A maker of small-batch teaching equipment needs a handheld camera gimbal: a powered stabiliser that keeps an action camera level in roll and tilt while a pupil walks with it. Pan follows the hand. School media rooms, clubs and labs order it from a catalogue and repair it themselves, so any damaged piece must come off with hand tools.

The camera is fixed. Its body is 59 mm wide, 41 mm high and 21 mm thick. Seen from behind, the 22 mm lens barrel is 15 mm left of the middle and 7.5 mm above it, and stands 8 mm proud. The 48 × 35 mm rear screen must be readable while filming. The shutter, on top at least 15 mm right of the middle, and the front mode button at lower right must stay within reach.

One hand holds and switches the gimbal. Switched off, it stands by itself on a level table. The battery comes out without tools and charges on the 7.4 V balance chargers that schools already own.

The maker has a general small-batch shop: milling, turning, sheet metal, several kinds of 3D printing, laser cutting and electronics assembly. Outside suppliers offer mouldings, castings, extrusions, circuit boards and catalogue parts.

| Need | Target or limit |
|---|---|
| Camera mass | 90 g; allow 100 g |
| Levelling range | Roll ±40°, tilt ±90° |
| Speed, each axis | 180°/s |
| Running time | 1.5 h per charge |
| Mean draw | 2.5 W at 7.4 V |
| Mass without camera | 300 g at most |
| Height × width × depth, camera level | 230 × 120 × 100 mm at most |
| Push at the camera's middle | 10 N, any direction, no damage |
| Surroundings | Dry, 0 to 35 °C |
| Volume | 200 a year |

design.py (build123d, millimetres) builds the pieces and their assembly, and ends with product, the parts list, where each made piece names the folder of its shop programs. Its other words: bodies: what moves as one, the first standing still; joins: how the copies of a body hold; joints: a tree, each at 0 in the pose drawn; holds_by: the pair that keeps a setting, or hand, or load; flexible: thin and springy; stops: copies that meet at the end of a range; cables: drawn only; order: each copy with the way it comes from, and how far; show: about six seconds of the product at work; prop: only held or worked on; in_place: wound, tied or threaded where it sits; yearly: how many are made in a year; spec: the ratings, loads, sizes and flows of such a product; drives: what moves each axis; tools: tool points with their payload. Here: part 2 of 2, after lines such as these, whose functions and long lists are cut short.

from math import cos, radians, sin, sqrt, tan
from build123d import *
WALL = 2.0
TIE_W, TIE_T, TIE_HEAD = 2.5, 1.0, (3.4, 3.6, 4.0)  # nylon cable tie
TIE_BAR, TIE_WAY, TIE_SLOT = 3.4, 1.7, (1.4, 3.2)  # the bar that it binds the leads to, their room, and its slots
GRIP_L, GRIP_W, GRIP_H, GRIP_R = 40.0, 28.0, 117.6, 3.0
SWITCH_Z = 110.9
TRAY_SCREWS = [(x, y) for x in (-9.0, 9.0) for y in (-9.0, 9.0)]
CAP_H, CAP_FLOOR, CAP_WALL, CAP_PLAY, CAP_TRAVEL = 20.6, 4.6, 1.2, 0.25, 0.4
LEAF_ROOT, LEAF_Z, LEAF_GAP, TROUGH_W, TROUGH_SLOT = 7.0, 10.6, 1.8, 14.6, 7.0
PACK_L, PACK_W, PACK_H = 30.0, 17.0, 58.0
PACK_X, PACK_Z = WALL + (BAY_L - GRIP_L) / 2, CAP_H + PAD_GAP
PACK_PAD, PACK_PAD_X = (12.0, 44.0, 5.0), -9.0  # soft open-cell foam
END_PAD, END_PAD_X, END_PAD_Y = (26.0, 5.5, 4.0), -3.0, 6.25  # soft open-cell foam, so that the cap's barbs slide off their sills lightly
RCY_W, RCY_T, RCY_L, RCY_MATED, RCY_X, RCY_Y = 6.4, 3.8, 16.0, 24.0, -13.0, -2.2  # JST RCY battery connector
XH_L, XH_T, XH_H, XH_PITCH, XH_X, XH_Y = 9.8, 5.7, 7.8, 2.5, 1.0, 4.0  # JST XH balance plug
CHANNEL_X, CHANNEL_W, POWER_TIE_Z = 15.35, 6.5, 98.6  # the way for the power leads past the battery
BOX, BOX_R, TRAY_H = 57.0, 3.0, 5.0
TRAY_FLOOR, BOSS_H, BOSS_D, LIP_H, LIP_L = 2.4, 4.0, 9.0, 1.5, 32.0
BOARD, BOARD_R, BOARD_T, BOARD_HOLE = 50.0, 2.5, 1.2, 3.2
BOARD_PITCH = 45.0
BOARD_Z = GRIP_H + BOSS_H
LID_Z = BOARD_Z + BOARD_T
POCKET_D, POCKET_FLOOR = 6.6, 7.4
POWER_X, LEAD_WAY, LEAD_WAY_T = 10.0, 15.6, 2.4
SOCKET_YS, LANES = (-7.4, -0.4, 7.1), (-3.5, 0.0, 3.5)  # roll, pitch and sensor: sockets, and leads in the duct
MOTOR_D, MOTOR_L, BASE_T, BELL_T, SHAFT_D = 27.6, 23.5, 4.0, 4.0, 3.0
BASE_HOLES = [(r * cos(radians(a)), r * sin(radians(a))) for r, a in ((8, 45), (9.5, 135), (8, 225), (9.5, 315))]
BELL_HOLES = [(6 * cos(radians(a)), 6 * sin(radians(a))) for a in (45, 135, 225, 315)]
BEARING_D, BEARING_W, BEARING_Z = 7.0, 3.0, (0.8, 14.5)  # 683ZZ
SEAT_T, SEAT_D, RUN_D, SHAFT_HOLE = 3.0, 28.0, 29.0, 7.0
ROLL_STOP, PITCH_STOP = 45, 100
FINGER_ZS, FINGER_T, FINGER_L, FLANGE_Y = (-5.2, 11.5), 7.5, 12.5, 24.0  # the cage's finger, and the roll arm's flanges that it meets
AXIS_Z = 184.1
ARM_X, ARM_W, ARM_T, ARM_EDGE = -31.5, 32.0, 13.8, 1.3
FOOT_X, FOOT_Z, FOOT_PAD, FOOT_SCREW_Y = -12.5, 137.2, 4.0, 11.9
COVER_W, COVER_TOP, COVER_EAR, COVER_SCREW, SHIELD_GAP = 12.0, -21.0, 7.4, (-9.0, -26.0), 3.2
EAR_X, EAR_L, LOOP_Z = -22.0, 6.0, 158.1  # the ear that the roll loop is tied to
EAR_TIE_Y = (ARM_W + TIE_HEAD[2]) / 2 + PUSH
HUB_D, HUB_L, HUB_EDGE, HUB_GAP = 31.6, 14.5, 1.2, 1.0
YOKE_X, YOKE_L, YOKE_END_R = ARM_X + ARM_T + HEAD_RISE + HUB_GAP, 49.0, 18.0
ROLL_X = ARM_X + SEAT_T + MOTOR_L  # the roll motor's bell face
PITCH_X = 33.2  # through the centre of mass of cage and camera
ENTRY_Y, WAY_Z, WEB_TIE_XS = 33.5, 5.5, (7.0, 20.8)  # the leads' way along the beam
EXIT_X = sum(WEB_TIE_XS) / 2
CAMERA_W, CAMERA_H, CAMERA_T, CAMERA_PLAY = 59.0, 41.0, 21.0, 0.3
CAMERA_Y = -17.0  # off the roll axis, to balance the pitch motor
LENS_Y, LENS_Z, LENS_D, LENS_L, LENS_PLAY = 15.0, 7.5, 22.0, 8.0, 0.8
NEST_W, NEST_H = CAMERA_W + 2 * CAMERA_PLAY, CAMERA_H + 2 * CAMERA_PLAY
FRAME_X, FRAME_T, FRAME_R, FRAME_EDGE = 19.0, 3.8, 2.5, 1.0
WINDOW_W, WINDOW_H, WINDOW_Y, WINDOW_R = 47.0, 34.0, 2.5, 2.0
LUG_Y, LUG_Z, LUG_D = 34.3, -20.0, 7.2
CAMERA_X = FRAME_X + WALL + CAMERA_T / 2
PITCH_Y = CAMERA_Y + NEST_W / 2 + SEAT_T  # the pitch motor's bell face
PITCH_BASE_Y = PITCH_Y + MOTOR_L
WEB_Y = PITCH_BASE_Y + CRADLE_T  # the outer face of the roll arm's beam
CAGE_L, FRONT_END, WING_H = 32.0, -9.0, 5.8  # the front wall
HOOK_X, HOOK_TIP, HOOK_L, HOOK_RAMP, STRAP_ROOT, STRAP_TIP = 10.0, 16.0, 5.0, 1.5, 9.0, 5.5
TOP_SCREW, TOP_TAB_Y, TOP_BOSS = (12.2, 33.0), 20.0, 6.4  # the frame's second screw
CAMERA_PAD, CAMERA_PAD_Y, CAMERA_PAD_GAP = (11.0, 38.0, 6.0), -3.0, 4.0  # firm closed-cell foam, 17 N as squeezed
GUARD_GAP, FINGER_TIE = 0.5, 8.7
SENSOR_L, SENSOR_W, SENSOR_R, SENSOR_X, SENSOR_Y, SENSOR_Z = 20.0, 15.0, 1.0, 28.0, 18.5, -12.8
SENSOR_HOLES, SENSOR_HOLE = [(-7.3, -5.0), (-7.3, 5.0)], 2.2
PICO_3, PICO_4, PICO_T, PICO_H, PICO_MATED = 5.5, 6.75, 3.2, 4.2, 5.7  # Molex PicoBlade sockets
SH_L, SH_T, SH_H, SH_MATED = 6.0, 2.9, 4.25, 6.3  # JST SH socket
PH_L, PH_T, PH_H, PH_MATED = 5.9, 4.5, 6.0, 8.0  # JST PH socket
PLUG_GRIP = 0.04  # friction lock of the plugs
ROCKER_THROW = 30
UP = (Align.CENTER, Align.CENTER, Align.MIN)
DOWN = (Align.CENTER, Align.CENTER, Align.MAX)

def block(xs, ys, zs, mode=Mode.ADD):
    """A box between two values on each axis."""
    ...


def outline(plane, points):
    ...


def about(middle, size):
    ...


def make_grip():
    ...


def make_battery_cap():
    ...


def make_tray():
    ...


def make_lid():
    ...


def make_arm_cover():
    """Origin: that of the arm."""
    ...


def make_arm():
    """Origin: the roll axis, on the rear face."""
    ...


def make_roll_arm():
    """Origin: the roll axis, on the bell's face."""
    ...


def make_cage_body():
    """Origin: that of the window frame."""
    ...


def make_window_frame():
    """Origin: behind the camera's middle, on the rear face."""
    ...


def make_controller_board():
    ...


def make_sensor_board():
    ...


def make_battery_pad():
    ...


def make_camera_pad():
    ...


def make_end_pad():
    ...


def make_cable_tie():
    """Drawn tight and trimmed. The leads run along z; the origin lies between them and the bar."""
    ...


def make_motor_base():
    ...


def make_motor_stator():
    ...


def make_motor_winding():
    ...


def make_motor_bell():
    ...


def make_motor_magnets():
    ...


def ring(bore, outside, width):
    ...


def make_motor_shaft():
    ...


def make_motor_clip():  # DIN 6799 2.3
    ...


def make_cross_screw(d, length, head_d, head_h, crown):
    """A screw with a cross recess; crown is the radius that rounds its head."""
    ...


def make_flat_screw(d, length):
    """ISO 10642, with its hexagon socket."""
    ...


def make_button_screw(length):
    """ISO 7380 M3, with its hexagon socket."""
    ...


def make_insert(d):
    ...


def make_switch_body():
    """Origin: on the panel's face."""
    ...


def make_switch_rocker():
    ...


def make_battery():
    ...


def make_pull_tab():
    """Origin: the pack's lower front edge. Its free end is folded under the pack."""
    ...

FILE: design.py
def make_balance_plug():
    """Origin: where its leads enter."""
    with BuildPart() as plug:
        Box(XH_L, XH_T, XH_H, align=UP)
        with Locations(Plane.XY.offset(XH_H)):
            with GridLocations(XH_PITCH, 1, 3, 1):
                Box(1, 1, 5, align=DOWN, mode=Mode.SUBTRACT)
    return plug.part


def plug_nose(length, width, z):
    """One corner is cut off, so that the plug goes in one way."""
    x, y = length / 2 - 0.5, width / 2 - 0.5
    return outline(Plane.XY.offset(z), [(-x, -y), (x, -y), (x, y - 0.6), (x - 0.6, y), (-x, y)])


def make_socket(length, width, height):
    with BuildPart() as socket:
        Box(length, width, height, align=UP)
        extrude(plug_nose(length, width, height), 3, dir=(0, 0, -1), mode=Mode.SUBTRACT)
    return socket.part


def make_plug(length, width, height, mated):
    """Origin: that of its socket."""
    with BuildPart() as plug:
        block(about(0, length - 0.4), about(0, width - 0.2), (height, mated))
        extrude(plug_nose(length + PLUG_GRIP, width + PLUG_GRIP, height), 3, dir=(0, 0, -1))
    return plug.part


def screen_outline():
    with BuildSketch(Plane.YZ.offset(-CAMERA_T / 2)) as screen:
        with Locations((WINDOW_Y, 0)):
            RectangleRounded(WINDOW_W + 1, WINDOW_H + 1, 1.5)
    return screen.sketch


def make_camera():
    with BuildPart() as camera:
        Box(CAMERA_T, CAMERA_W, CAMERA_H)
        fillet(camera.edges(), 1.2)
        extrude(screen_outline(), 0.6, mode=Mode.SUBTRACT)
        # Lens, front display and mode button
        with Locations(Plane.YZ.offset(CAMERA_T / 2)):
            with Locations((LENS_Y, LENS_Z)):
                Cylinder(LENS_D / 2, LENS_L, align=UP)
                with Locations((0, 0, LENS_L)):
                    Cone(LENS_D / 2 - 5, LENS_D / 2 - 2, 1.5, align=DOWN, mode=Mode.SUBTRACT)
            with Locations((-18, 8)):
                Box(13, 15, 0.5, align=DOWN, mode=Mode.SUBTRACT)
            with Locations((-18, -10)):
                Cylinder(5.5, 0.8, align=UP)
    return camera.part


def make_camera_screen():
    with BuildPart() as screen:
        extrude(screen_outline(), 0.6)
    return screen.part


def facing(origin, z_dir, x_dir):
    return Plane(origin, x_dir=x_dir, z_dir=z_dir).location


X, Y, Z = (1, 0, 0), (0, 1, 0), (0, 0, 1)
NEG_X, NEG_Y, NEG_Z = (-1, 0, 0), (0, -1, 0), (0, 0, -1)
FLIP = Rot(180, 0, 0)
MOTORS = [facing((ARM_X + SEAT_T, 0, AXIS_Z), X, Y), facing((PITCH_X, PITCH_BASE_Y, AXIS_Z), NEG_Y, NEG_Z)]
CORNERS = [(x * BOARD_PITCH / 2, y * BOARD_PITCH / 2) for x in (-1, 1) for y in (-1, 1)]
ARM, CAGE = Pos(ARM_X, 0, AXIS_Z), Pos(FRAME_X, CAMERA_Y, AXIS_Z)
SENSOR = CAGE * facing((SENSOR_X, SENSOR_Y, SENSOR_Z), NEG_X, Y)
SENSOR_SOCKET = SENSOR * facing((SENSOR_L / 2 - SH_H, 0, BOARD_T + SH_T / 2), X, Y)
SWITCH = facing((-BOX / 2, 0, SWITCH_Z), NEG_X, Y)
POWER = Pos(POWER_X, 0, BOARD_Z) * FLIP
RCY_Z = CAP_FLOOR + RCY_T / 2
RCY = facing((RCY_X, RCY_Y, RCY_Z), X, Y)
XH_Z = CAP_FLOOR + XH_L / 2
HEADERS = [facing((FOOT_X, y, LID_Z), Z, Y) for y in SOCKET_YS]
FINGER_X = FRAME_X + CAGE_L
FRAME_SCREWS = [CAGE * facing((0, LUG_Y, LUG_Z), NEG_X, Y), CAGE * Pos(*TOP_SCREW, NEST_H / 2 + WALL)]
COVER_SEAT = ARM * facing((ARM_T, *COVER_SCREW), X, Y)
TIES = [facing((CHANNEL_X + TIE_WAY / 2 - WALL, 0, POWER_TIE_Z), Z, NEG_X), facing((EAR_X, EAR_TIE_Y, LOOP_Z), Y, X),
        facing((ROLL_X + WEB_TIE_XS[0], WEB_Y - WALL, AXIS_Z + WAY_Z), X, NEG_Y), facing((ROLL_X + WEB_TIE_XS[1], WEB_Y, AXIS_Z + WAY_Z), NEG_X, Y),
        facing((FINGER_X, PITCH_Y + FINGER_TIE, AXIS_Z), NEG_Y, X)]

if __name__ == "__main__":
    low_6, pan_m2 = make_cross_screw(3, 6, 5.6, 1.4, 0.5), make_cross_screw(2, 5, 4, 1.6, 0.9)
    button_8, pan_12, tie, end_pad = make_button_screw(8), make_cross_screw(3, 12, 5.6, 2.4, 1.4), make_cable_tie(), make_end_pad()
    flat_6, flat_m2 = make_flat_screw(3, 6), make_flat_screw(2, 6)
    insert_m3, insert_m2, battery_pad = make_insert(3), make_insert(2), make_battery_pad()
    base, stator, winding = make_motor_base(), make_motor_stator(), make_motor_winding()
    bell, magnets, shaft, clip = make_motor_bell(), make_motor_magnets(), make_motor_shaft(), make_motor_clip()
    outer_ring, inner_ring, washer = ring(4.6, BEARING_D, BEARING_W), ring(SHAFT_D, 4.3, BEARING_W), ring(SHAFT_D, 4.3, 0.2)
    socket_3, plug_3 = make_socket(PICO_3, PICO_T, PICO_H), make_plug(PICO_3, PICO_T, PICO_H, PICO_MATED)
    assembly = Compound(children=[
        Pos(0, 0, 0) * make_grip(),  # Grip-1
        Pos(0, 0, 0) * make_battery_cap(),  # Battery cap-1
        Pos(0, 0, GRIP_H) * make_tray(),  # Tray-1
        Pos(0, 0, LID_Z) * make_lid(),  # Lid-1
        ARM * make_arm(),  # Arm-1
        ARM * make_arm_cover(),  # Arm cover-1
        Pos(ROLL_X, 0, AXIS_Z) * make_roll_arm(),  # Roll arm-1
        CAGE * make_cage_body(),  # Cage body-1
        CAGE * make_window_frame(),  # Window frame-1
        Pos(0, 0, BOARD_Z) * make_controller_board(),  # Controller board-1
        SENSOR * make_sensor_board(),  # Sensor board-1
        Pos(PACK_X, 0, PACK_Z) * make_battery(),  # Battery-1
        *[facing((PACK_PAD_X, s * PACK_W / 2, PACK_Z + PACK_H / 2), (0, s, 0), X) * battery_pad for s in (-1, 1)],  # Battery pad
        *[Pos(END_PAD_X, s * END_PAD_Y, z) * end_pad for z in (CAP_H, PACK_Z + PACK_H) for s in (-1, 1)],  # End pad
        Pos(PACK_X + PACK_L / 2, 0, PACK_Z) * make_pull_tab(),  # Pull tab-1
        *[place * tie for place in TIES],  # Cable tie
        CAGE * facing((WALL + CAMERA_T + CAMERA_PAD_GAP, CAMERA_PAD_Y, 0), NEG_X, Y) * make_camera_pad(),  # Camera pad-1
        Pos(CAMERA_X, CAMERA_Y, AXIS_Z) * make_camera(),  # Camera-1
        Pos(CAMERA_X, CAMERA_Y, AXIS_Z) * make_camera_screen(),  # Camera screen-1
        SWITCH * make_switch_body(),  # Switch body-1
        SWITCH * make_switch_rocker(),  # Switch rocker-1
        *[m * base for m in MOTORS],  # Motor base
        *[m * stator for m in MOTORS],  # Motor stator
        *[m * winding for m in MOTORS],  # Motor winding
        *[m * bell for m in MOTORS],  # Motor rotor bell
        *[m * magnets for m in MOTORS],  # Motor magnets
        *[m * shaft for m in MOTORS],  # Motor shaft
        *[m * clip for m in MOTORS],  # Motor clip
        *[m * Pos(0, 0, 0.6) * washer for m in MOTORS],  # Motor washer
        *[m * Pos(0, 0, z) * outer_ring for m in MOTORS for z in BEARING_Z],  # Motor bearing outer ring
        *[m * Pos(0, 0, z) * inner_ring for m in MOTORS for z in BEARING_Z],  # Motor bearing inner ring
        *[m * Pos(x, y, -SEAT_T) * FLIP * low_6 for m in MOTORS for x, y in BASE_HOLES],  # Stator screw, nylon patch
        *[m * Pos(x, y, MOTOR_L + SEAT_T - 0.04) * flat_6 for m in MOTORS for x, y in BELL_HOLES],  # Rotor screw, nylon patch
        *[Pos(x, y, GRIP_H + TRAY_FLOOR - 0.04) * flat_6 for x, y in TRAY_SCREWS],  # Tray screw
        *[Pos(FOOT_X, s * FOOT_SCREW_Y, FOOT_Z - FOOT_PAD) * FLIP * button_8 for s in (-1, 1)],  # Arm screw
        *[Pos(x, y, GRIP_H) * FLIP * pan_12 for x, y in CORNERS],  # Lid screw
        *[SENSOR * Pos(x, y, BOARD_T) * pan_m2 for x, y in SENSOR_HOLES],  # Sensor screw
        *[place * Pos(0, 0, -0.06) * flat_m2 for place in FRAME_SCREWS],  # Frame screw
        COVER_SEAT * Pos(0, 0, -0.06) * flat_m2,  # Cover screw-1
        *[Pos(x, y, GRIP_H) * insert_m3 for x, y in TRAY_SCREWS],  # Insert M3
        *[Pos(x, y, LID_Z + POCKET_FLOOR) * insert_m3 for x, y in CORNERS],  # Insert M3
        *[Pos(FOOT_X, s * FOOT_SCREW_Y, FOOT_Z) * FLIP * insert_m3 for s in (-1, 1)],  # Insert M3
        *[SENSOR * Pos(x, y) * insert_m2 for x, y in SENSOR_HOLES],  # Insert M2
        *[place * Pos(0, 0, -WALL) * insert_m2 for place in (*FRAME_SCREWS, COVER_SEAT)],  # Insert M2
        RCY * make_socket(RCY_W, RCY_T, RCY_L),  # Battery socket-1
        RCY * make_plug(RCY_W, RCY_T, RCY_L, RCY_MATED),  # Battery plug-1
        facing((XH_X, XH_Y, XH_Z), X, Z) * make_balance_plug(),  # Balance plug-1
        POWER * make_socket(PH_L, PH_T, PH_H),  # Power socket-1
        POWER * make_plug(PH_L, PH_T, PH_H, PH_MATED),  # Power plug-1
        *[place * socket_3 for place in HEADERS[:2]],  # Motor socket
        *[place * plug_3 for place in HEADERS[:2]],  # Motor plug
        HEADERS[2] * make_socket(PICO_4, PICO_T, PICO_H),  # Bus socket-1
        HEADERS[2] * make_plug(PICO_4, PICO_T, PICO_H, PICO_MATED),  # Bus plug-1
        SENSOR_SOCKET * make_socket(SH_L, SH_T, SH_H),  # Sensor socket-1
        SENSOR_SOCKET * make_plug(SH_L, SH_T, SH_H, SH_MATED),  # Sensor plug-1
    ])


def copies(name, first, last=None):
    return [f"{name}-{n}" for n in range(first, (last or first) + 1)]


def motor_fixed(n):
    return [f"Motor {part}-{n}" for part in ("base", "stator", "winding")] + copies("Motor bearing outer ring", 2 * n - 1, 2 * n)


def motor_moving(n):
    parts = ("rotor bell", "magnets", "shaft", "clip", "washer")
    return [f"Motor {part}-{n}" for part in parts] + copies("Motor bearing inner ring", 2 * n - 1, 2 * n)


def put(what, way=None, travel=20):
    return {"put": [what] if isinstance(what, str) else what, **({"from": way, "travel": travel} if way else {})}


def printed(folder, material="PETG"):
    return {"folder": folder, "material": material, "finish": "#26272a plastic"}


def motor_part(finish, material, grams, holes=(), z=None):
    threads = [{"male": False, "d": 3, "pitch": 0.5, "from": [x, y, z[0]], "to": [x, y, z[1]]} for x, y in holes]
    return {"bought": "brushless gimbal motor 2208, 12N14P, 114 rpm/V, 15 ohm, 7.4 V 0.5 A", "finish": finish,
            "material": material, "grams": grams, **({"threads": threads} if threads else {})}


def connector(name, grams, finish="white plastic"):
    return {"bought": name, "finish": finish, "material": "PA6", "grams": grams}


CORE_D = 0.7  # motor and sensor leads: 30 AWG silicone
BEND, TIGHT, CURL = 6.0, 4.0, 2.8  # their bends in the crank, at the windows and over the plugs
BEND_RUN, BEND_SIDE, BEND_LEG = BEND * sin(radians(45)), BEND * (1 - cos(radians(45))), BEND * tan(radians(22.5))
SPARE_X, SPARE_R, LOOP_BOTTOM = 3.5, 3.2, 146.1  # the spare length under the lid, and the roll loop
LIE = TIE_WAY / 2  # a lead's middle, above the bar that it is tied to
LEAD_X, LEAD_KNEE_Z, LEAD_Y = EAR_X + LIE, 147.8, PITCH_BASE_Y - BASE_T / 2


def up_the_arm(lead):
    """From a plug on the controller, round a spare loop that lets the lid be lifted, and through the crank."""
    plug_y, y, plug_z, back_z = SOCKET_YS[lead], LANES[lead], LID_Z + PICO_MATED, FOOT_Z - LEAD_WAY_T - 1.2
    low, high = LEAD_KNEE_Z - (FOOT_X - LEAD_X) - BEND_LEG, LEAD_KNEE_Z + BEND_LEG
    return [["handle", point, way] for point, way in [
        ([FOOT_X, plug_y, plug_z], Z), ([FOOT_X + CURL, plug_y, plug_z + CURL], X), ([SPARE_X, plug_y, back_z - 2 * SPARE_R], X),
        ([SPARE_X + SPARE_R, plug_y, back_z - SPARE_R], Z), ([SPARE_X, plug_y, back_z], NEG_X), ([FOOT_X + low - back_z, y, back_z], NEG_X),
        ([FOOT_X, y, low], Z), ([FOOT_X - BEND_SIDE, y, low + BEND_RUN], [-1, 0, 1]),
        ([LEAD_X + BEND_SIDE, y, high - BEND_RUN], [-1, 0, 1]), ([LEAD_X, y, high], Z)]]


def roll_loop(y, out):
    """Along the arm's ear, round a hanging loop, and through the yoke to the first tie; out is the lead's distance outside the loop's middle."""
    x, z, tip = YOKE_X - TIGHT, LOOP_Z - out, ARM_W / 2 + EAR_L
    near, far, way_z = tip + TIGHT - 1 - out, ENTRY_Y + out, AXIS_Z + WAY_Z
    turn, tie = LOOP_BOTTOM - out + (far - near) / 2, [ROLL_X + WEB_TIE_XS[0], WEB_Y - WALL - LIE, way_z + out]
    return [["handle", [LEAD_X, y, z - TIGHT], Z], ["handle", [LEAD_X, y + TIGHT, z], Y], ["handle", [LEAD_X, tip - 1, z], Y],
            ["handle", [LEAD_X, near, LOOP_Z - TIGHT], NEG_Z], ["handle", [x, near, turn], NEG_Z],
            ["handle", [x, (near + far) / 2, LOOP_BOTTOM - out], Y], ["handle", [x, far, turn], Z],
            ["roll arm", [x, far, way_z - TIGHT], Z], ["roll arm", [YOKE_X, far, way_z], X],
            ["roll arm", [tie[0] - TIE_W / 2, *tie[1:]], X], ["roll arm", [tie[0] + TIE_W, *tie[1:]], X]]


def pitch_loop():
    """Through the beam's web to the second tie, across the pitch axis, and along the cage's finger to the sensor."""
    x, y, z, tie_x = FINGER_X + LIE, WEB_Y + LIE, AXIS_Z + WAY_Z, ROLL_X + WEB_TIE_XS[1]
    plug = (SENSOR_SOCKET * Pos(0, 0, SH_MATED)).position
    return [["roll arm", [ROLL_X + EXIT_X - 5, WEB_Y - WALL - LIE, z + LIE], X], ["roll arm", [ROLL_X + EXIT_X + 5, y, z], X],
            ["roll arm", [tie_x + TIE_W, y, z], X], ["roll arm", [PITCH_X, y + 9, AXIS_Z + 3], [1, 0.3, -0.2]],
            ["cage", [x, WEB_Y - 3, AXIS_Z], NEG_Y], ["cage", [x, PITCH_Y + FINGER_TIE - TIE_W / 2, AXIS_Z], NEG_Y],
            ["cage", [x, PITCH_Y + 3, AXIS_Z + FINGER_ZS[0]], NEG_Z], ["cage", [plug.X + 3.3, PITCH_Y + 3, plug.Z + 1], [-1, 0, -0.5]],
            ["cage", [plug.X, PITCH_Y - 0.5, plug.Z], NEG_Y], ["cage", list(plug), NEG_Y]]


def cores(count, through):
    """The thin wires of one lead, laid side by side round its middle line."""
    spread = CORE_D / 2 / sin(radians(180 / count))
    ahead, side, wires = Vector(Z), Vector(X), [[] for _ in range(count)]
    for body, point, way in through:
        if ahead.cross(Vector(way)).length > 0.01:
            side = side.rotate(Axis((0, 0, 0), ahead.cross(Vector(way))), ahead.get_angle(Vector(way)))
        ahead = Vector(way)
        for n, points in enumerate(wires):
            offset = side.rotate(Axis((0, 0, 0), way), 360 * n / count) * spread
            points.append([body, list(Vector(point) + offset), way])
    return [{"d": CORE_D, "finish": "black rubber", "through": points} for points in wires]


def wire(colour, *points, d=1.4):
    return {"d": d, "finish": f"{colour} plastic", "through": [["handle", list(p), way] for p, way in points]}


def pack_lead(colour, side):
    """From the pack's underside along the cap's trough, and round to its plug."""
    y, pin, end, run = RCY_Y + 0.4 + side * PAIR / 2, RCY_Y + side * RCY_PITCH / 2, RCY_X + RCY_MATED, RCY_Z + 2 * POWER_BEND
    return wire(colour, ((PACK_LEAD_X, y, PACK_Z), NEG_Z), ((PACK_LEAD_X + PACK_Z - run, y, run), X), ((end, pin, run), X),
                ((end + POWER_BEND, pin, RCY_Z + POWER_BEND), NEG_Z), ((end, pin, RCY_Z), NEG_X))


def balance_lead(colour, pin):
    """From the pack's minus, middle or plus to the plug for the charger."""
    x, z, y = PACK_LEAD_X + 1.2 * (pin - 2), XH_Z + pin * XH_PITCH, TROUGH_SLOT / 2 - 0.7
    return wire(colour, ((x, y, PACK_Z), NEG_Z), ((x, y, z + XH_X - x), NEG_Z), ((XH_X, XH_Y, z), X), d=1.0)


def harness(side):
    """From the battery socket along the cap, a tail that reaches out of the grip's mouth, then up the channel and through the tie."""
    pin, y, run = RCY_Y + side * RCY_PITCH / 2, side * PAIR / 2, CAP_H - 2
    return [((RCY_X, pin, RCY_Z), NEG_X), ((RCY_X - POWER_BEND, pin, RCY_Z + POWER_BEND), Z), ((RCY_X, y, run), [1, 0.4, 0]),
            ((PACK_LEAD_X - 4, y + PAIR / 2, run), X), ((CHANNEL_X - POWER_BEND, y + PAIR / 2, run), X), ((CHANNEL_X, y, run + POWER_BEND), Z),
            ((CHANNEL_X, y, POWER_TIE_Z + 2), Z), ((CHANNEL_X - 5, y, POWER_TIE_Z + 7), NEG_X)]


POWER_BEND, PAIR, RCY_PITCH, PACK_LEAD_X, SPARE_Z = 4.25, 1.5, 2.5, -6.0, 90.6
TAG_X, TAG_Y, TAG_Z, PLUG_Z = -BOX / 2 + 15.5, 3.5, SWITCH_Z - 2.4, BOARD_Z - PH_MATED
SWITCH_NAME = "rocker switch KCD1-101, 21 x 15, on-off, 6 A"
LOW_HEAD = {"bought": "low-head cross-recess machine screw M3 x 6", "finish": "stainless steel", "material": "stainless steel 304", "grams": 0.55,
            "threads": [{"male": True, "d": 3, "pitch": 0.5, "from": [0, 0, 0], "to": [0, 0, -6]}]}

product = {
    "name": "Handheld two-axis brushless camera gimbal",
    "yearly": 200,
    "pieces": {
        "Grip": printed("grip"),
        "Battery cap": printed("battery_cap"),
        "Tray": printed("tray"),
        "Lid": printed("lid"),
        # The two links that carry a stator are ABS: a motor should warm its seat by only 16 K at its lasting 0.2 A, but that is an estimate.
        "Arm": printed("arm", "ABS"),
        "Roll arm": printed("roll_arm", "ABS"),
        "Arm cover": printed("arm_cover"),
        "Cage body": printed("cage_body"),
        "Window frame": printed("window_frame"),
        "Controller board": {"folder": "controller_board", "material": "FR4", "finish": "green plastic"},
        "Sensor board": {"folder": "sensor_board", "material": "FR4", "finish": "green plastic"},
        "Battery pad": {"folder": "battery_pad", "material": "foam", "finish": "black foam"},
        "Camera pad": {"folder": "camera_pad", "material": "foam", "finish": "black foam"},
        "End pad": {"folder": "end_pad", "material": "foam", "finish": "black foam"},
        "Cable tie": {"bought": "nylon cable tie 2.5 x 100", "finish": "black plastic", "material": "PA6", "grams": 0.1},
        "Pull tab": {"bought": "self-adhesive polyester pull tape 6 x 0.2", "finish": "white plastic", "grams": 0.1, "flexible": True},
        "Battery": {"bought": "LiPo battery pack 2S 7.4 V 0.8 Ah with protection circuit and balance lead", "finish": "#2878d0 plastic", "grams": 48},
        "Camera": {"bought": "action camera 59 x 41 x 21", "finish": "#141414 plastic", "material": "ABS", "grams": 88, "prop": True},
        "Camera screen": {"bought": "action camera 59 x 41 x 21", "finish": "#0c161c paint", "grams": 2, "prop": True},
        "Switch body": {"bought": SWITCH_NAME, "finish": "black plastic", "material": "PA6", "grams": 3},
        "Switch rocker": {"bought": SWITCH_NAME, "finish": "#e8202a plastic", "material": "PA6", "grams": 0.7},
        "Motor base": motor_part("black paint", "aluminium 6061-T6", 6.6, BASE_HOLES, (0, BASE_T)),
        "Motor stator": motor_part("steel", "electrical steel M270-35A", 8.6),
        "Motor winding": motor_part("copper", "copper", 4.6),
        "Motor rotor bell": motor_part("black paint", "aluminium 6061-T6", 12, BELL_HOLES, (MOTOR_L, MOTOR_L - BELL_T)),
        "Motor magnets": motor_part("nickel", "sintered steel", 4.8),
        "Motor shaft": motor_part("stainless steel", "stainless steel 420", 1.4),
        "Motor clip": motor_part("blackened steel", "spring steel", 0.1),
        "Motor washer": motor_part("brass", "brass C260", 0.01),
        "Motor bearing outer ring": motor_part("steel", "bearing steel 100Cr6", 0.3),
        "Motor bearing inner ring": motor_part("steel", "bearing steel 100Cr6", 0.15),
        # The motors' screws are locked by a patch on their threads; a liquid would craze the prints.
        "Stator screw, nylon patch": LOW_HEAD,
        "Rotor screw, nylon patch": {"bought": "ISO10642 M3x6", "finish": "stainless steel"},
        "Tray screw": {"bought": "ISO10642 M3x6", "finish": "stainless steel"},
        "Arm screw": {"bought": "ISO7380 M3x8", "finish": "blackened steel"},
        "Lid screw": {"bought": "ISO7045 M3x12", "finish": "blackened steel"},
        "Sensor screw": {"bought": "ISO7045 M2x5", "finish": "stainless steel"},
        "Frame screw": {"bought": "ISO10642 M2x6", "finish": "blackened steel"},
        "Cover screw": {"bought": "ISO10642 M2x6", "finish": "blackened steel"},
        "Insert M3": {"bought": "INSERT M3x4"},
        "Insert M2": {"bought": "INSERT M2x4"},
        "Battery socket": connector("JST RCY 2-way socket, 3 A", 0.4, "red plastic"),
        "Battery plug": connector("JST RCY 2-way plug, 3 A", 0.3, "red plastic"),
        "Balance plug": connector("JST XH 3-way plug XHP-3, 3 A", 0.25),
        "Power socket": connector("JST PH 2-way socket B2B-PH-K, 2 A", 0.1),
        "Power plug": connector("JST PH 2-way plug PHR-2, 2 A", 0.1),
        "Motor socket": connector("Molex PicoBlade 3-way socket 53047-0310, 1 A", 0.08),
        "Motor plug": connector("Molex PicoBlade 3-way plug 51021-0300, 1 A", 0.05),
        "Bus socket": connector("Molex PicoBlade 4-way socket 53047-0410, 1 A", 0.1),
        "Bus plug": connector("Molex PicoBlade 4-way plug 51021-0400, 1 A", 0.06),
        "Sensor socket": connector("JST SH 4-way socket SM04B-SRSS-TB, 1 A", 0.1),
        "Sensor plug": connector("JST SH 4-way plug SHR-04V-S, 1 A", 0.06),
    },
    "bodies": {
        "handle": ["Grip-1"],
        "roll arm": ["Roll arm-1", *motor_moving(1), *copies("Rotor screw, nylon patch", 1, 4), *motor_fixed(2),
                     *copies("Stator screw, nylon patch", 5, 8), *copies("Cable tie", 3, 4)],
        "cage": ["Cage body-1", "Window frame-1", *copies("Frame screw", 1, 2), *motor_moving(2), *copies("Rotor screw, nylon patch", 5, 8),
                 "Camera-1", "Camera screen-1", "Camera pad-1", "Sensor board-1", "Sensor socket-1", "Sensor plug-1",
                 *copies("Sensor screw", 1, 2), *copies("Insert M2", 1, 4), "Cable tie-5"],
        "rocker": ["Switch rocker-1"],
    },
    "joins": [
        # The knurled inserts are melted in
        *[[insert, "Grip-1", "press"] for insert in copies("Insert M3", 1, 4)],
        *[[insert, "Lid-1", "press"] for insert in copies("Insert M3", 5, 8)],
        *[[insert, "Arm-1", "press"] for insert in (*copies("Insert M3", 9, 10), "Insert M2-5")],
        *[[insert, "Cage body-1", "press"] for insert in copies("Insert M2", 1, 4)],
        ["Switch body-1", "Grip-1", "snap"],
        # The cap clicks home, and comes free when the grip's two tabs are squeezed
        ["Battery cap-1", "Grip-1", "snap"],
        # These two lie in the cap's trough, and their leads keep them there
        *[[plug, "Battery cap-1", "rests"] for plug in ("Battery socket-1", "Balance plug-1")],
        ["Pull tab-1", "Battery-1", "glue"],
        *[[f"Cable tie-{n}", bar, "tie"] for n, bar in enumerate(("Grip-1", "Arm-1", "Roll arm-1", "Roll arm-1", "Cage body-1"), 1)],
        *[[pad, "Battery-1", "glue"] for pad in (*copies("Battery pad", 1, 2), *copies("End pad", 3, 4))],
        *[[pad, "Battery cap-1", "glue"] for pad in copies("End pad", 1, 2)],
        ["Camera pad-1", "Cage body-1", "glue"],
        *[[socket, "Controller board-1", "solder"] for socket in ("Power socket-1", "Motor socket-1", "Motor socket-2", "Bus socket-1")],
        ["Sensor socket-1", "Sensor board-1", "solder"],
        # The plugs hold by their contacts and friction locks
        *[[f"{lead} plug-{n}", f"{lead} socket-{n}", "press"] for lead, n in (("Battery", 1), ("Power", 1), ("Motor", 1), ("Motor", 2), ("Bus", 1), ("Sensor", 1))],
    ],
    # The controller knows the camera's attitude, not the joints' angles, so both axes end on stops before a loop is taut.
    "joints": [
        {"name": "roll", "type": "hinge", "on": "handle", "moves": "roll arm", "at": [ROLL_X, 0, AXIS_Z], "axis": X, "range": [-ROLL_STOP, ROLL_STOP]},
        {"name": "pitch", "type": "hinge", "on": "roll arm", "moves": "cage", "at": [PITCH_X, PITCH_Y, AXIS_Z], "axis": Y, "range": [-PITCH_STOP, PITCH_STOP]},
        {"name": "switch", "type": "hinge", "on": "handle", "moves": "rocker", "at": [-BOX / 2, 0, SWITCH_Z], "axis": Z,
         "range": [0, ROCKER_THROW], "holds_by": ["Switch rocker-1", "Switch body-1"]},
    ],
    "stops": [
        *[{"joint": "roll", "at": side * ROLL_STOP, "between": ["Roll arm-1", "Arm-1"]} for side in (-1, 1)],
        *[{"joint": "pitch", "at": side * PITCH_STOP, "between": ["Cage body-1", "Roll arm-1"]} for side in (-1, 1)],
    ],
    # Direct drive: 114 rpm/V is 0.084 N m/A, at 0.2 A lasting, and 0.46 A at peak (7.4 V over 15 ohm of winding and 1 of bridge).
    "drives": [
        {"joint": joint, "by": [f"Motor stator-{n}", f"Motor rotor bell-{n}"], "rated": 0.017, "peak": 0.038, "speed": 180}
        for n, joint in ((1, "roll"), (2, "pitch"))
    ],
    "tools": [{"on": "Camera-1", "at": [PITCH_X, CAMERA_Y, AXIS_Z], "payload_kg": 0.1}],
    # Rails
    #   7.4 V (6.6 to 8.4), 1.1 A at most: pack, RCY plug, rocker switch, PH plug J1, fuse F1 and reverse guard Q1.
    #   3.3 V, 60 mA: regulator U2 on the 7.4 V rail; it feeds the processor U1 and the sensor.
    # Loads and inputs
    #   Roll motor, 0.5 A at peak: bridge U4 (1 A), plug J2 (1 A), three wires down the arm.
    #   Pitch motor, 0.5 A at peak: bridge U5 (1 A), plug J3 (1 A), three wires over the roll loop.
    #   Gyro and accelerometer, 4 mA: I2C of U1, plug J4, four wires over the roll loop and the pitch loop.
    #   Stop: the rocker opens the pack's positive lead, and so cuts both drives.
    #   Mode button SW1: a press steps the camera's tilt between -90 and 90; held, it zeroes the gyro. Lamp D1: zeroing, ready, battery low.
    #   U1 runs the maker's build of the open SimpleFOC library, loaded at the test pads; its PWM holds the lasting current to 0.2 A a motor, blocked or not.
    # Battery
    #   U1 reads the whole pack, and lets the motors go at 7.0 V; the pack's own protection circuit watches each cell.
    #   The pack is charged outside the grip, on a balance charger, through its RCY plug and its three-wire XH lead.
    "cables": [
        pack_lead("red", 1),
        pack_lead("black", -1),
        *[balance_lead(colour, pin) for pin, colour in enumerate(("black", "white", "red"), -1)],
        wire("red", *harness(1), ((3, 2, SPARE_Z + 7), NEG_Z), ((-4, TAG_Y, SPARE_Z), NEG_X), ((TAG_X, TAG_Y, SPARE_Z + 9), Z), ((TAG_X, TAG_Y, TAG_Z), Z)),
        wire("red", ((TAG_X, -TAG_Y, TAG_Z), NEG_Z), ((TAG_X, -6, SPARE_Z + 7), NEG_Z), ((TAG_X + 7, -7, SPARE_Z), X),
             ((TAG_X + 16, -5.5, SPARE_Z + 9), [0.4, 0.2, 1]), ((POWER_X - 1, 0, PLUG_Z - 1), Z), ((POWER_X - 1, 0, PLUG_Z), Z)),
        wire("black", *harness(-1), ((4, -1.5, SPARE_Z + 7), NEG_Z), ((-1.5, -1.5, SPARE_Z + 1), NEG_X), ((-7, -1, SPARE_Z + 8), Z),
             ((3, 1, PLUG_Z - 5.5), X), ((POWER_X - 3.5, 1, PLUG_Z - 5), X), ((POWER_X + 1, 0, PLUG_Z), Z)),
        *cores(3, [*up_the_arm(0), *[["handle", [ARM_X + SEAT_T + BASE_T / 2, 0, AXIS_Z - MOTOR_D / 2 - drop], Z] for drop in (10, 0)]]),
        *cores(3, [
            *up_the_arm(1), *roll_loop(LANES[1], -LIE), ["roll arm", [PITCH_X - HUB_D / 2 - 2, LEAD_Y, AXIS_Z], X],
            ["roll arm", [PITCH_X - MOTOR_D / 2, LEAD_Y, AXIS_Z], X]]),
        *cores(4, [*up_the_arm(2), *roll_loop(LANES[2], LIE), *pitch_loop()]),
    ],
    "order": [
        put("Grip-1"),
        put(copies("Insert M3", 1, 4), Z),
        {"put": ["Cable tie-1"], "in_place": "tied"},
        put(["Switch body-1", "Switch rocker-1"], NEG_X),
        put("Tray-1", Z),
        put(copies("Tray screw", 1, 4), Z),
        {"group": "controller", "steps": [
            put("Controller board-1"), put([*copies("Motor socket", 1, 2), "Bus socket-1"], Z),
            put("Power socket-1", NEG_Z), put("Power plug-1", NEG_Z)]},
        put("@controller", Z),
        # The top is built and wired on the bench, from the sensor toward the lid; each lead is laid in as its link is joined
        {"group": "sensor", "steps": [put("Sensor board-1"), put("Sensor socket-1", NEG_X)]},
        {"group": "cage", "steps": [
            put("Cage body-1"), put(copies("Insert M2", 1, 3), NEG_X, 35), put("Insert M2-4", Z),
            put("@sensor", NEG_X, 35), put(copies("Sensor screw", 1, 2), NEG_X, 35), put("Sensor plug-1", Y),
            {"put": ["Cable tie-5"], "in_place": "tied"},
            put(motor_fixed(2) + motor_moving(2), Y), put(copies("Rotor screw, nylon patch", 5, 8), NEG_Y, 50), put("Camera pad-1", NEG_X, 35)]},
        {"group": "head", "steps": [
            put("Roll arm-1"), put(motor_fixed(1) + motor_moving(1), NEG_X), put(copies("Rotor screw, nylon patch", 1, 4), X),
            put("@cage", NEG_Y, 30), put(copies("Stator screw, nylon patch", 5, 8), Y), {"put": copies("Cable tie", 3, 4), "in_place": "tied"}]},
        {"group": "arm", "steps": [
            put("Arm-1"), put(copies("Insert M3", 9, 10), NEG_Z), put("Insert M2-5", X),
            put("@head", X, 30), put(copies("Stator screw, nylon patch", 1, 4), NEG_X),
            {"put": ["Cable tie-2"], "in_place": "tied"}, put("Arm cover-1", X, 12), put("Cover screw-1", X, 12)]},
        {"group": "top", "steps": [
            put("Lid-1"), put(copies("Insert M3", 5, 8), Z), put("@arm", Z), put(copies("Arm screw", 1, 2), NEG_Z)]},
        # Its three plugs hang out of the lid on their spare length, and go in while it is held over the box
        put([*copies("Motor plug", 1, 2), "Bus plug-1"], Z),
        put("@top", Z),
        put(copies("Lid screw", 1, 4), NEG_Z),
        {"put": ["Camera-1", "Camera screen-1"], "path": [[-LENS_L - 3, 0, 0], [0, -CAMERA_W, 0]]},
        {"put": ["Window frame-1"], "path": [[0, -HOOK_L - 0.5, 0], [-HOOK_TIP, 0, 0], [0, 0, 50]]},
        put("Frame screw-1", NEG_X),
        put("Frame screw-2", Z),
        {"group": "pack", "steps": [
            put("Battery-1"), put("Battery pad-1", NEG_Y), put("Battery pad-2", Y), put(copies("End pad", 3, 4), Z), put("Pull tab-1", X)]},
        put("@pack", NEG_Z, 85),
        # The connector is mated by hand outside the grip's mouth, and goes in with the cap
        {"group": "connector", "steps": [put("Battery socket-1"), put("Battery plug-1", X)]},
        {"group": "cap", "steps": [
            put("Battery cap-1"), put(copies("End pad", 1, 2), Z), put("Balance plug-1", NEG_X, 30), put("@connector", NEG_X, 35)]},
        put("@cap", NEG_Z, 25),
    ],
    "show": [
        {"move": {"switch": ROCKER_THROW}, "seconds": 0.4},
        {"move": {"roll": 40}, "seconds": 0.8},
        {"move": {"roll": -40}, "seconds": 1.2},
        {"move": {"roll": 0, "pitch": -80}, "seconds": 1},
        {"move": {"pitch": 80}, "seconds": 1.4},
        {"move": {"roll": 20, "pitch": -20}, "seconds": 0.9},
        {"move": {"roll": 0, "pitch": 0}, "seconds": 0.6},
    ],
    # The mass is an estimate, with both motors and without the camera; PETG prints that come out solid would make it 305 g.
    "spec": {"size": [None, None, 207], "grams": 265, "volts": 7.4, "watts": 2.5, "run_hours": 1.5},
}
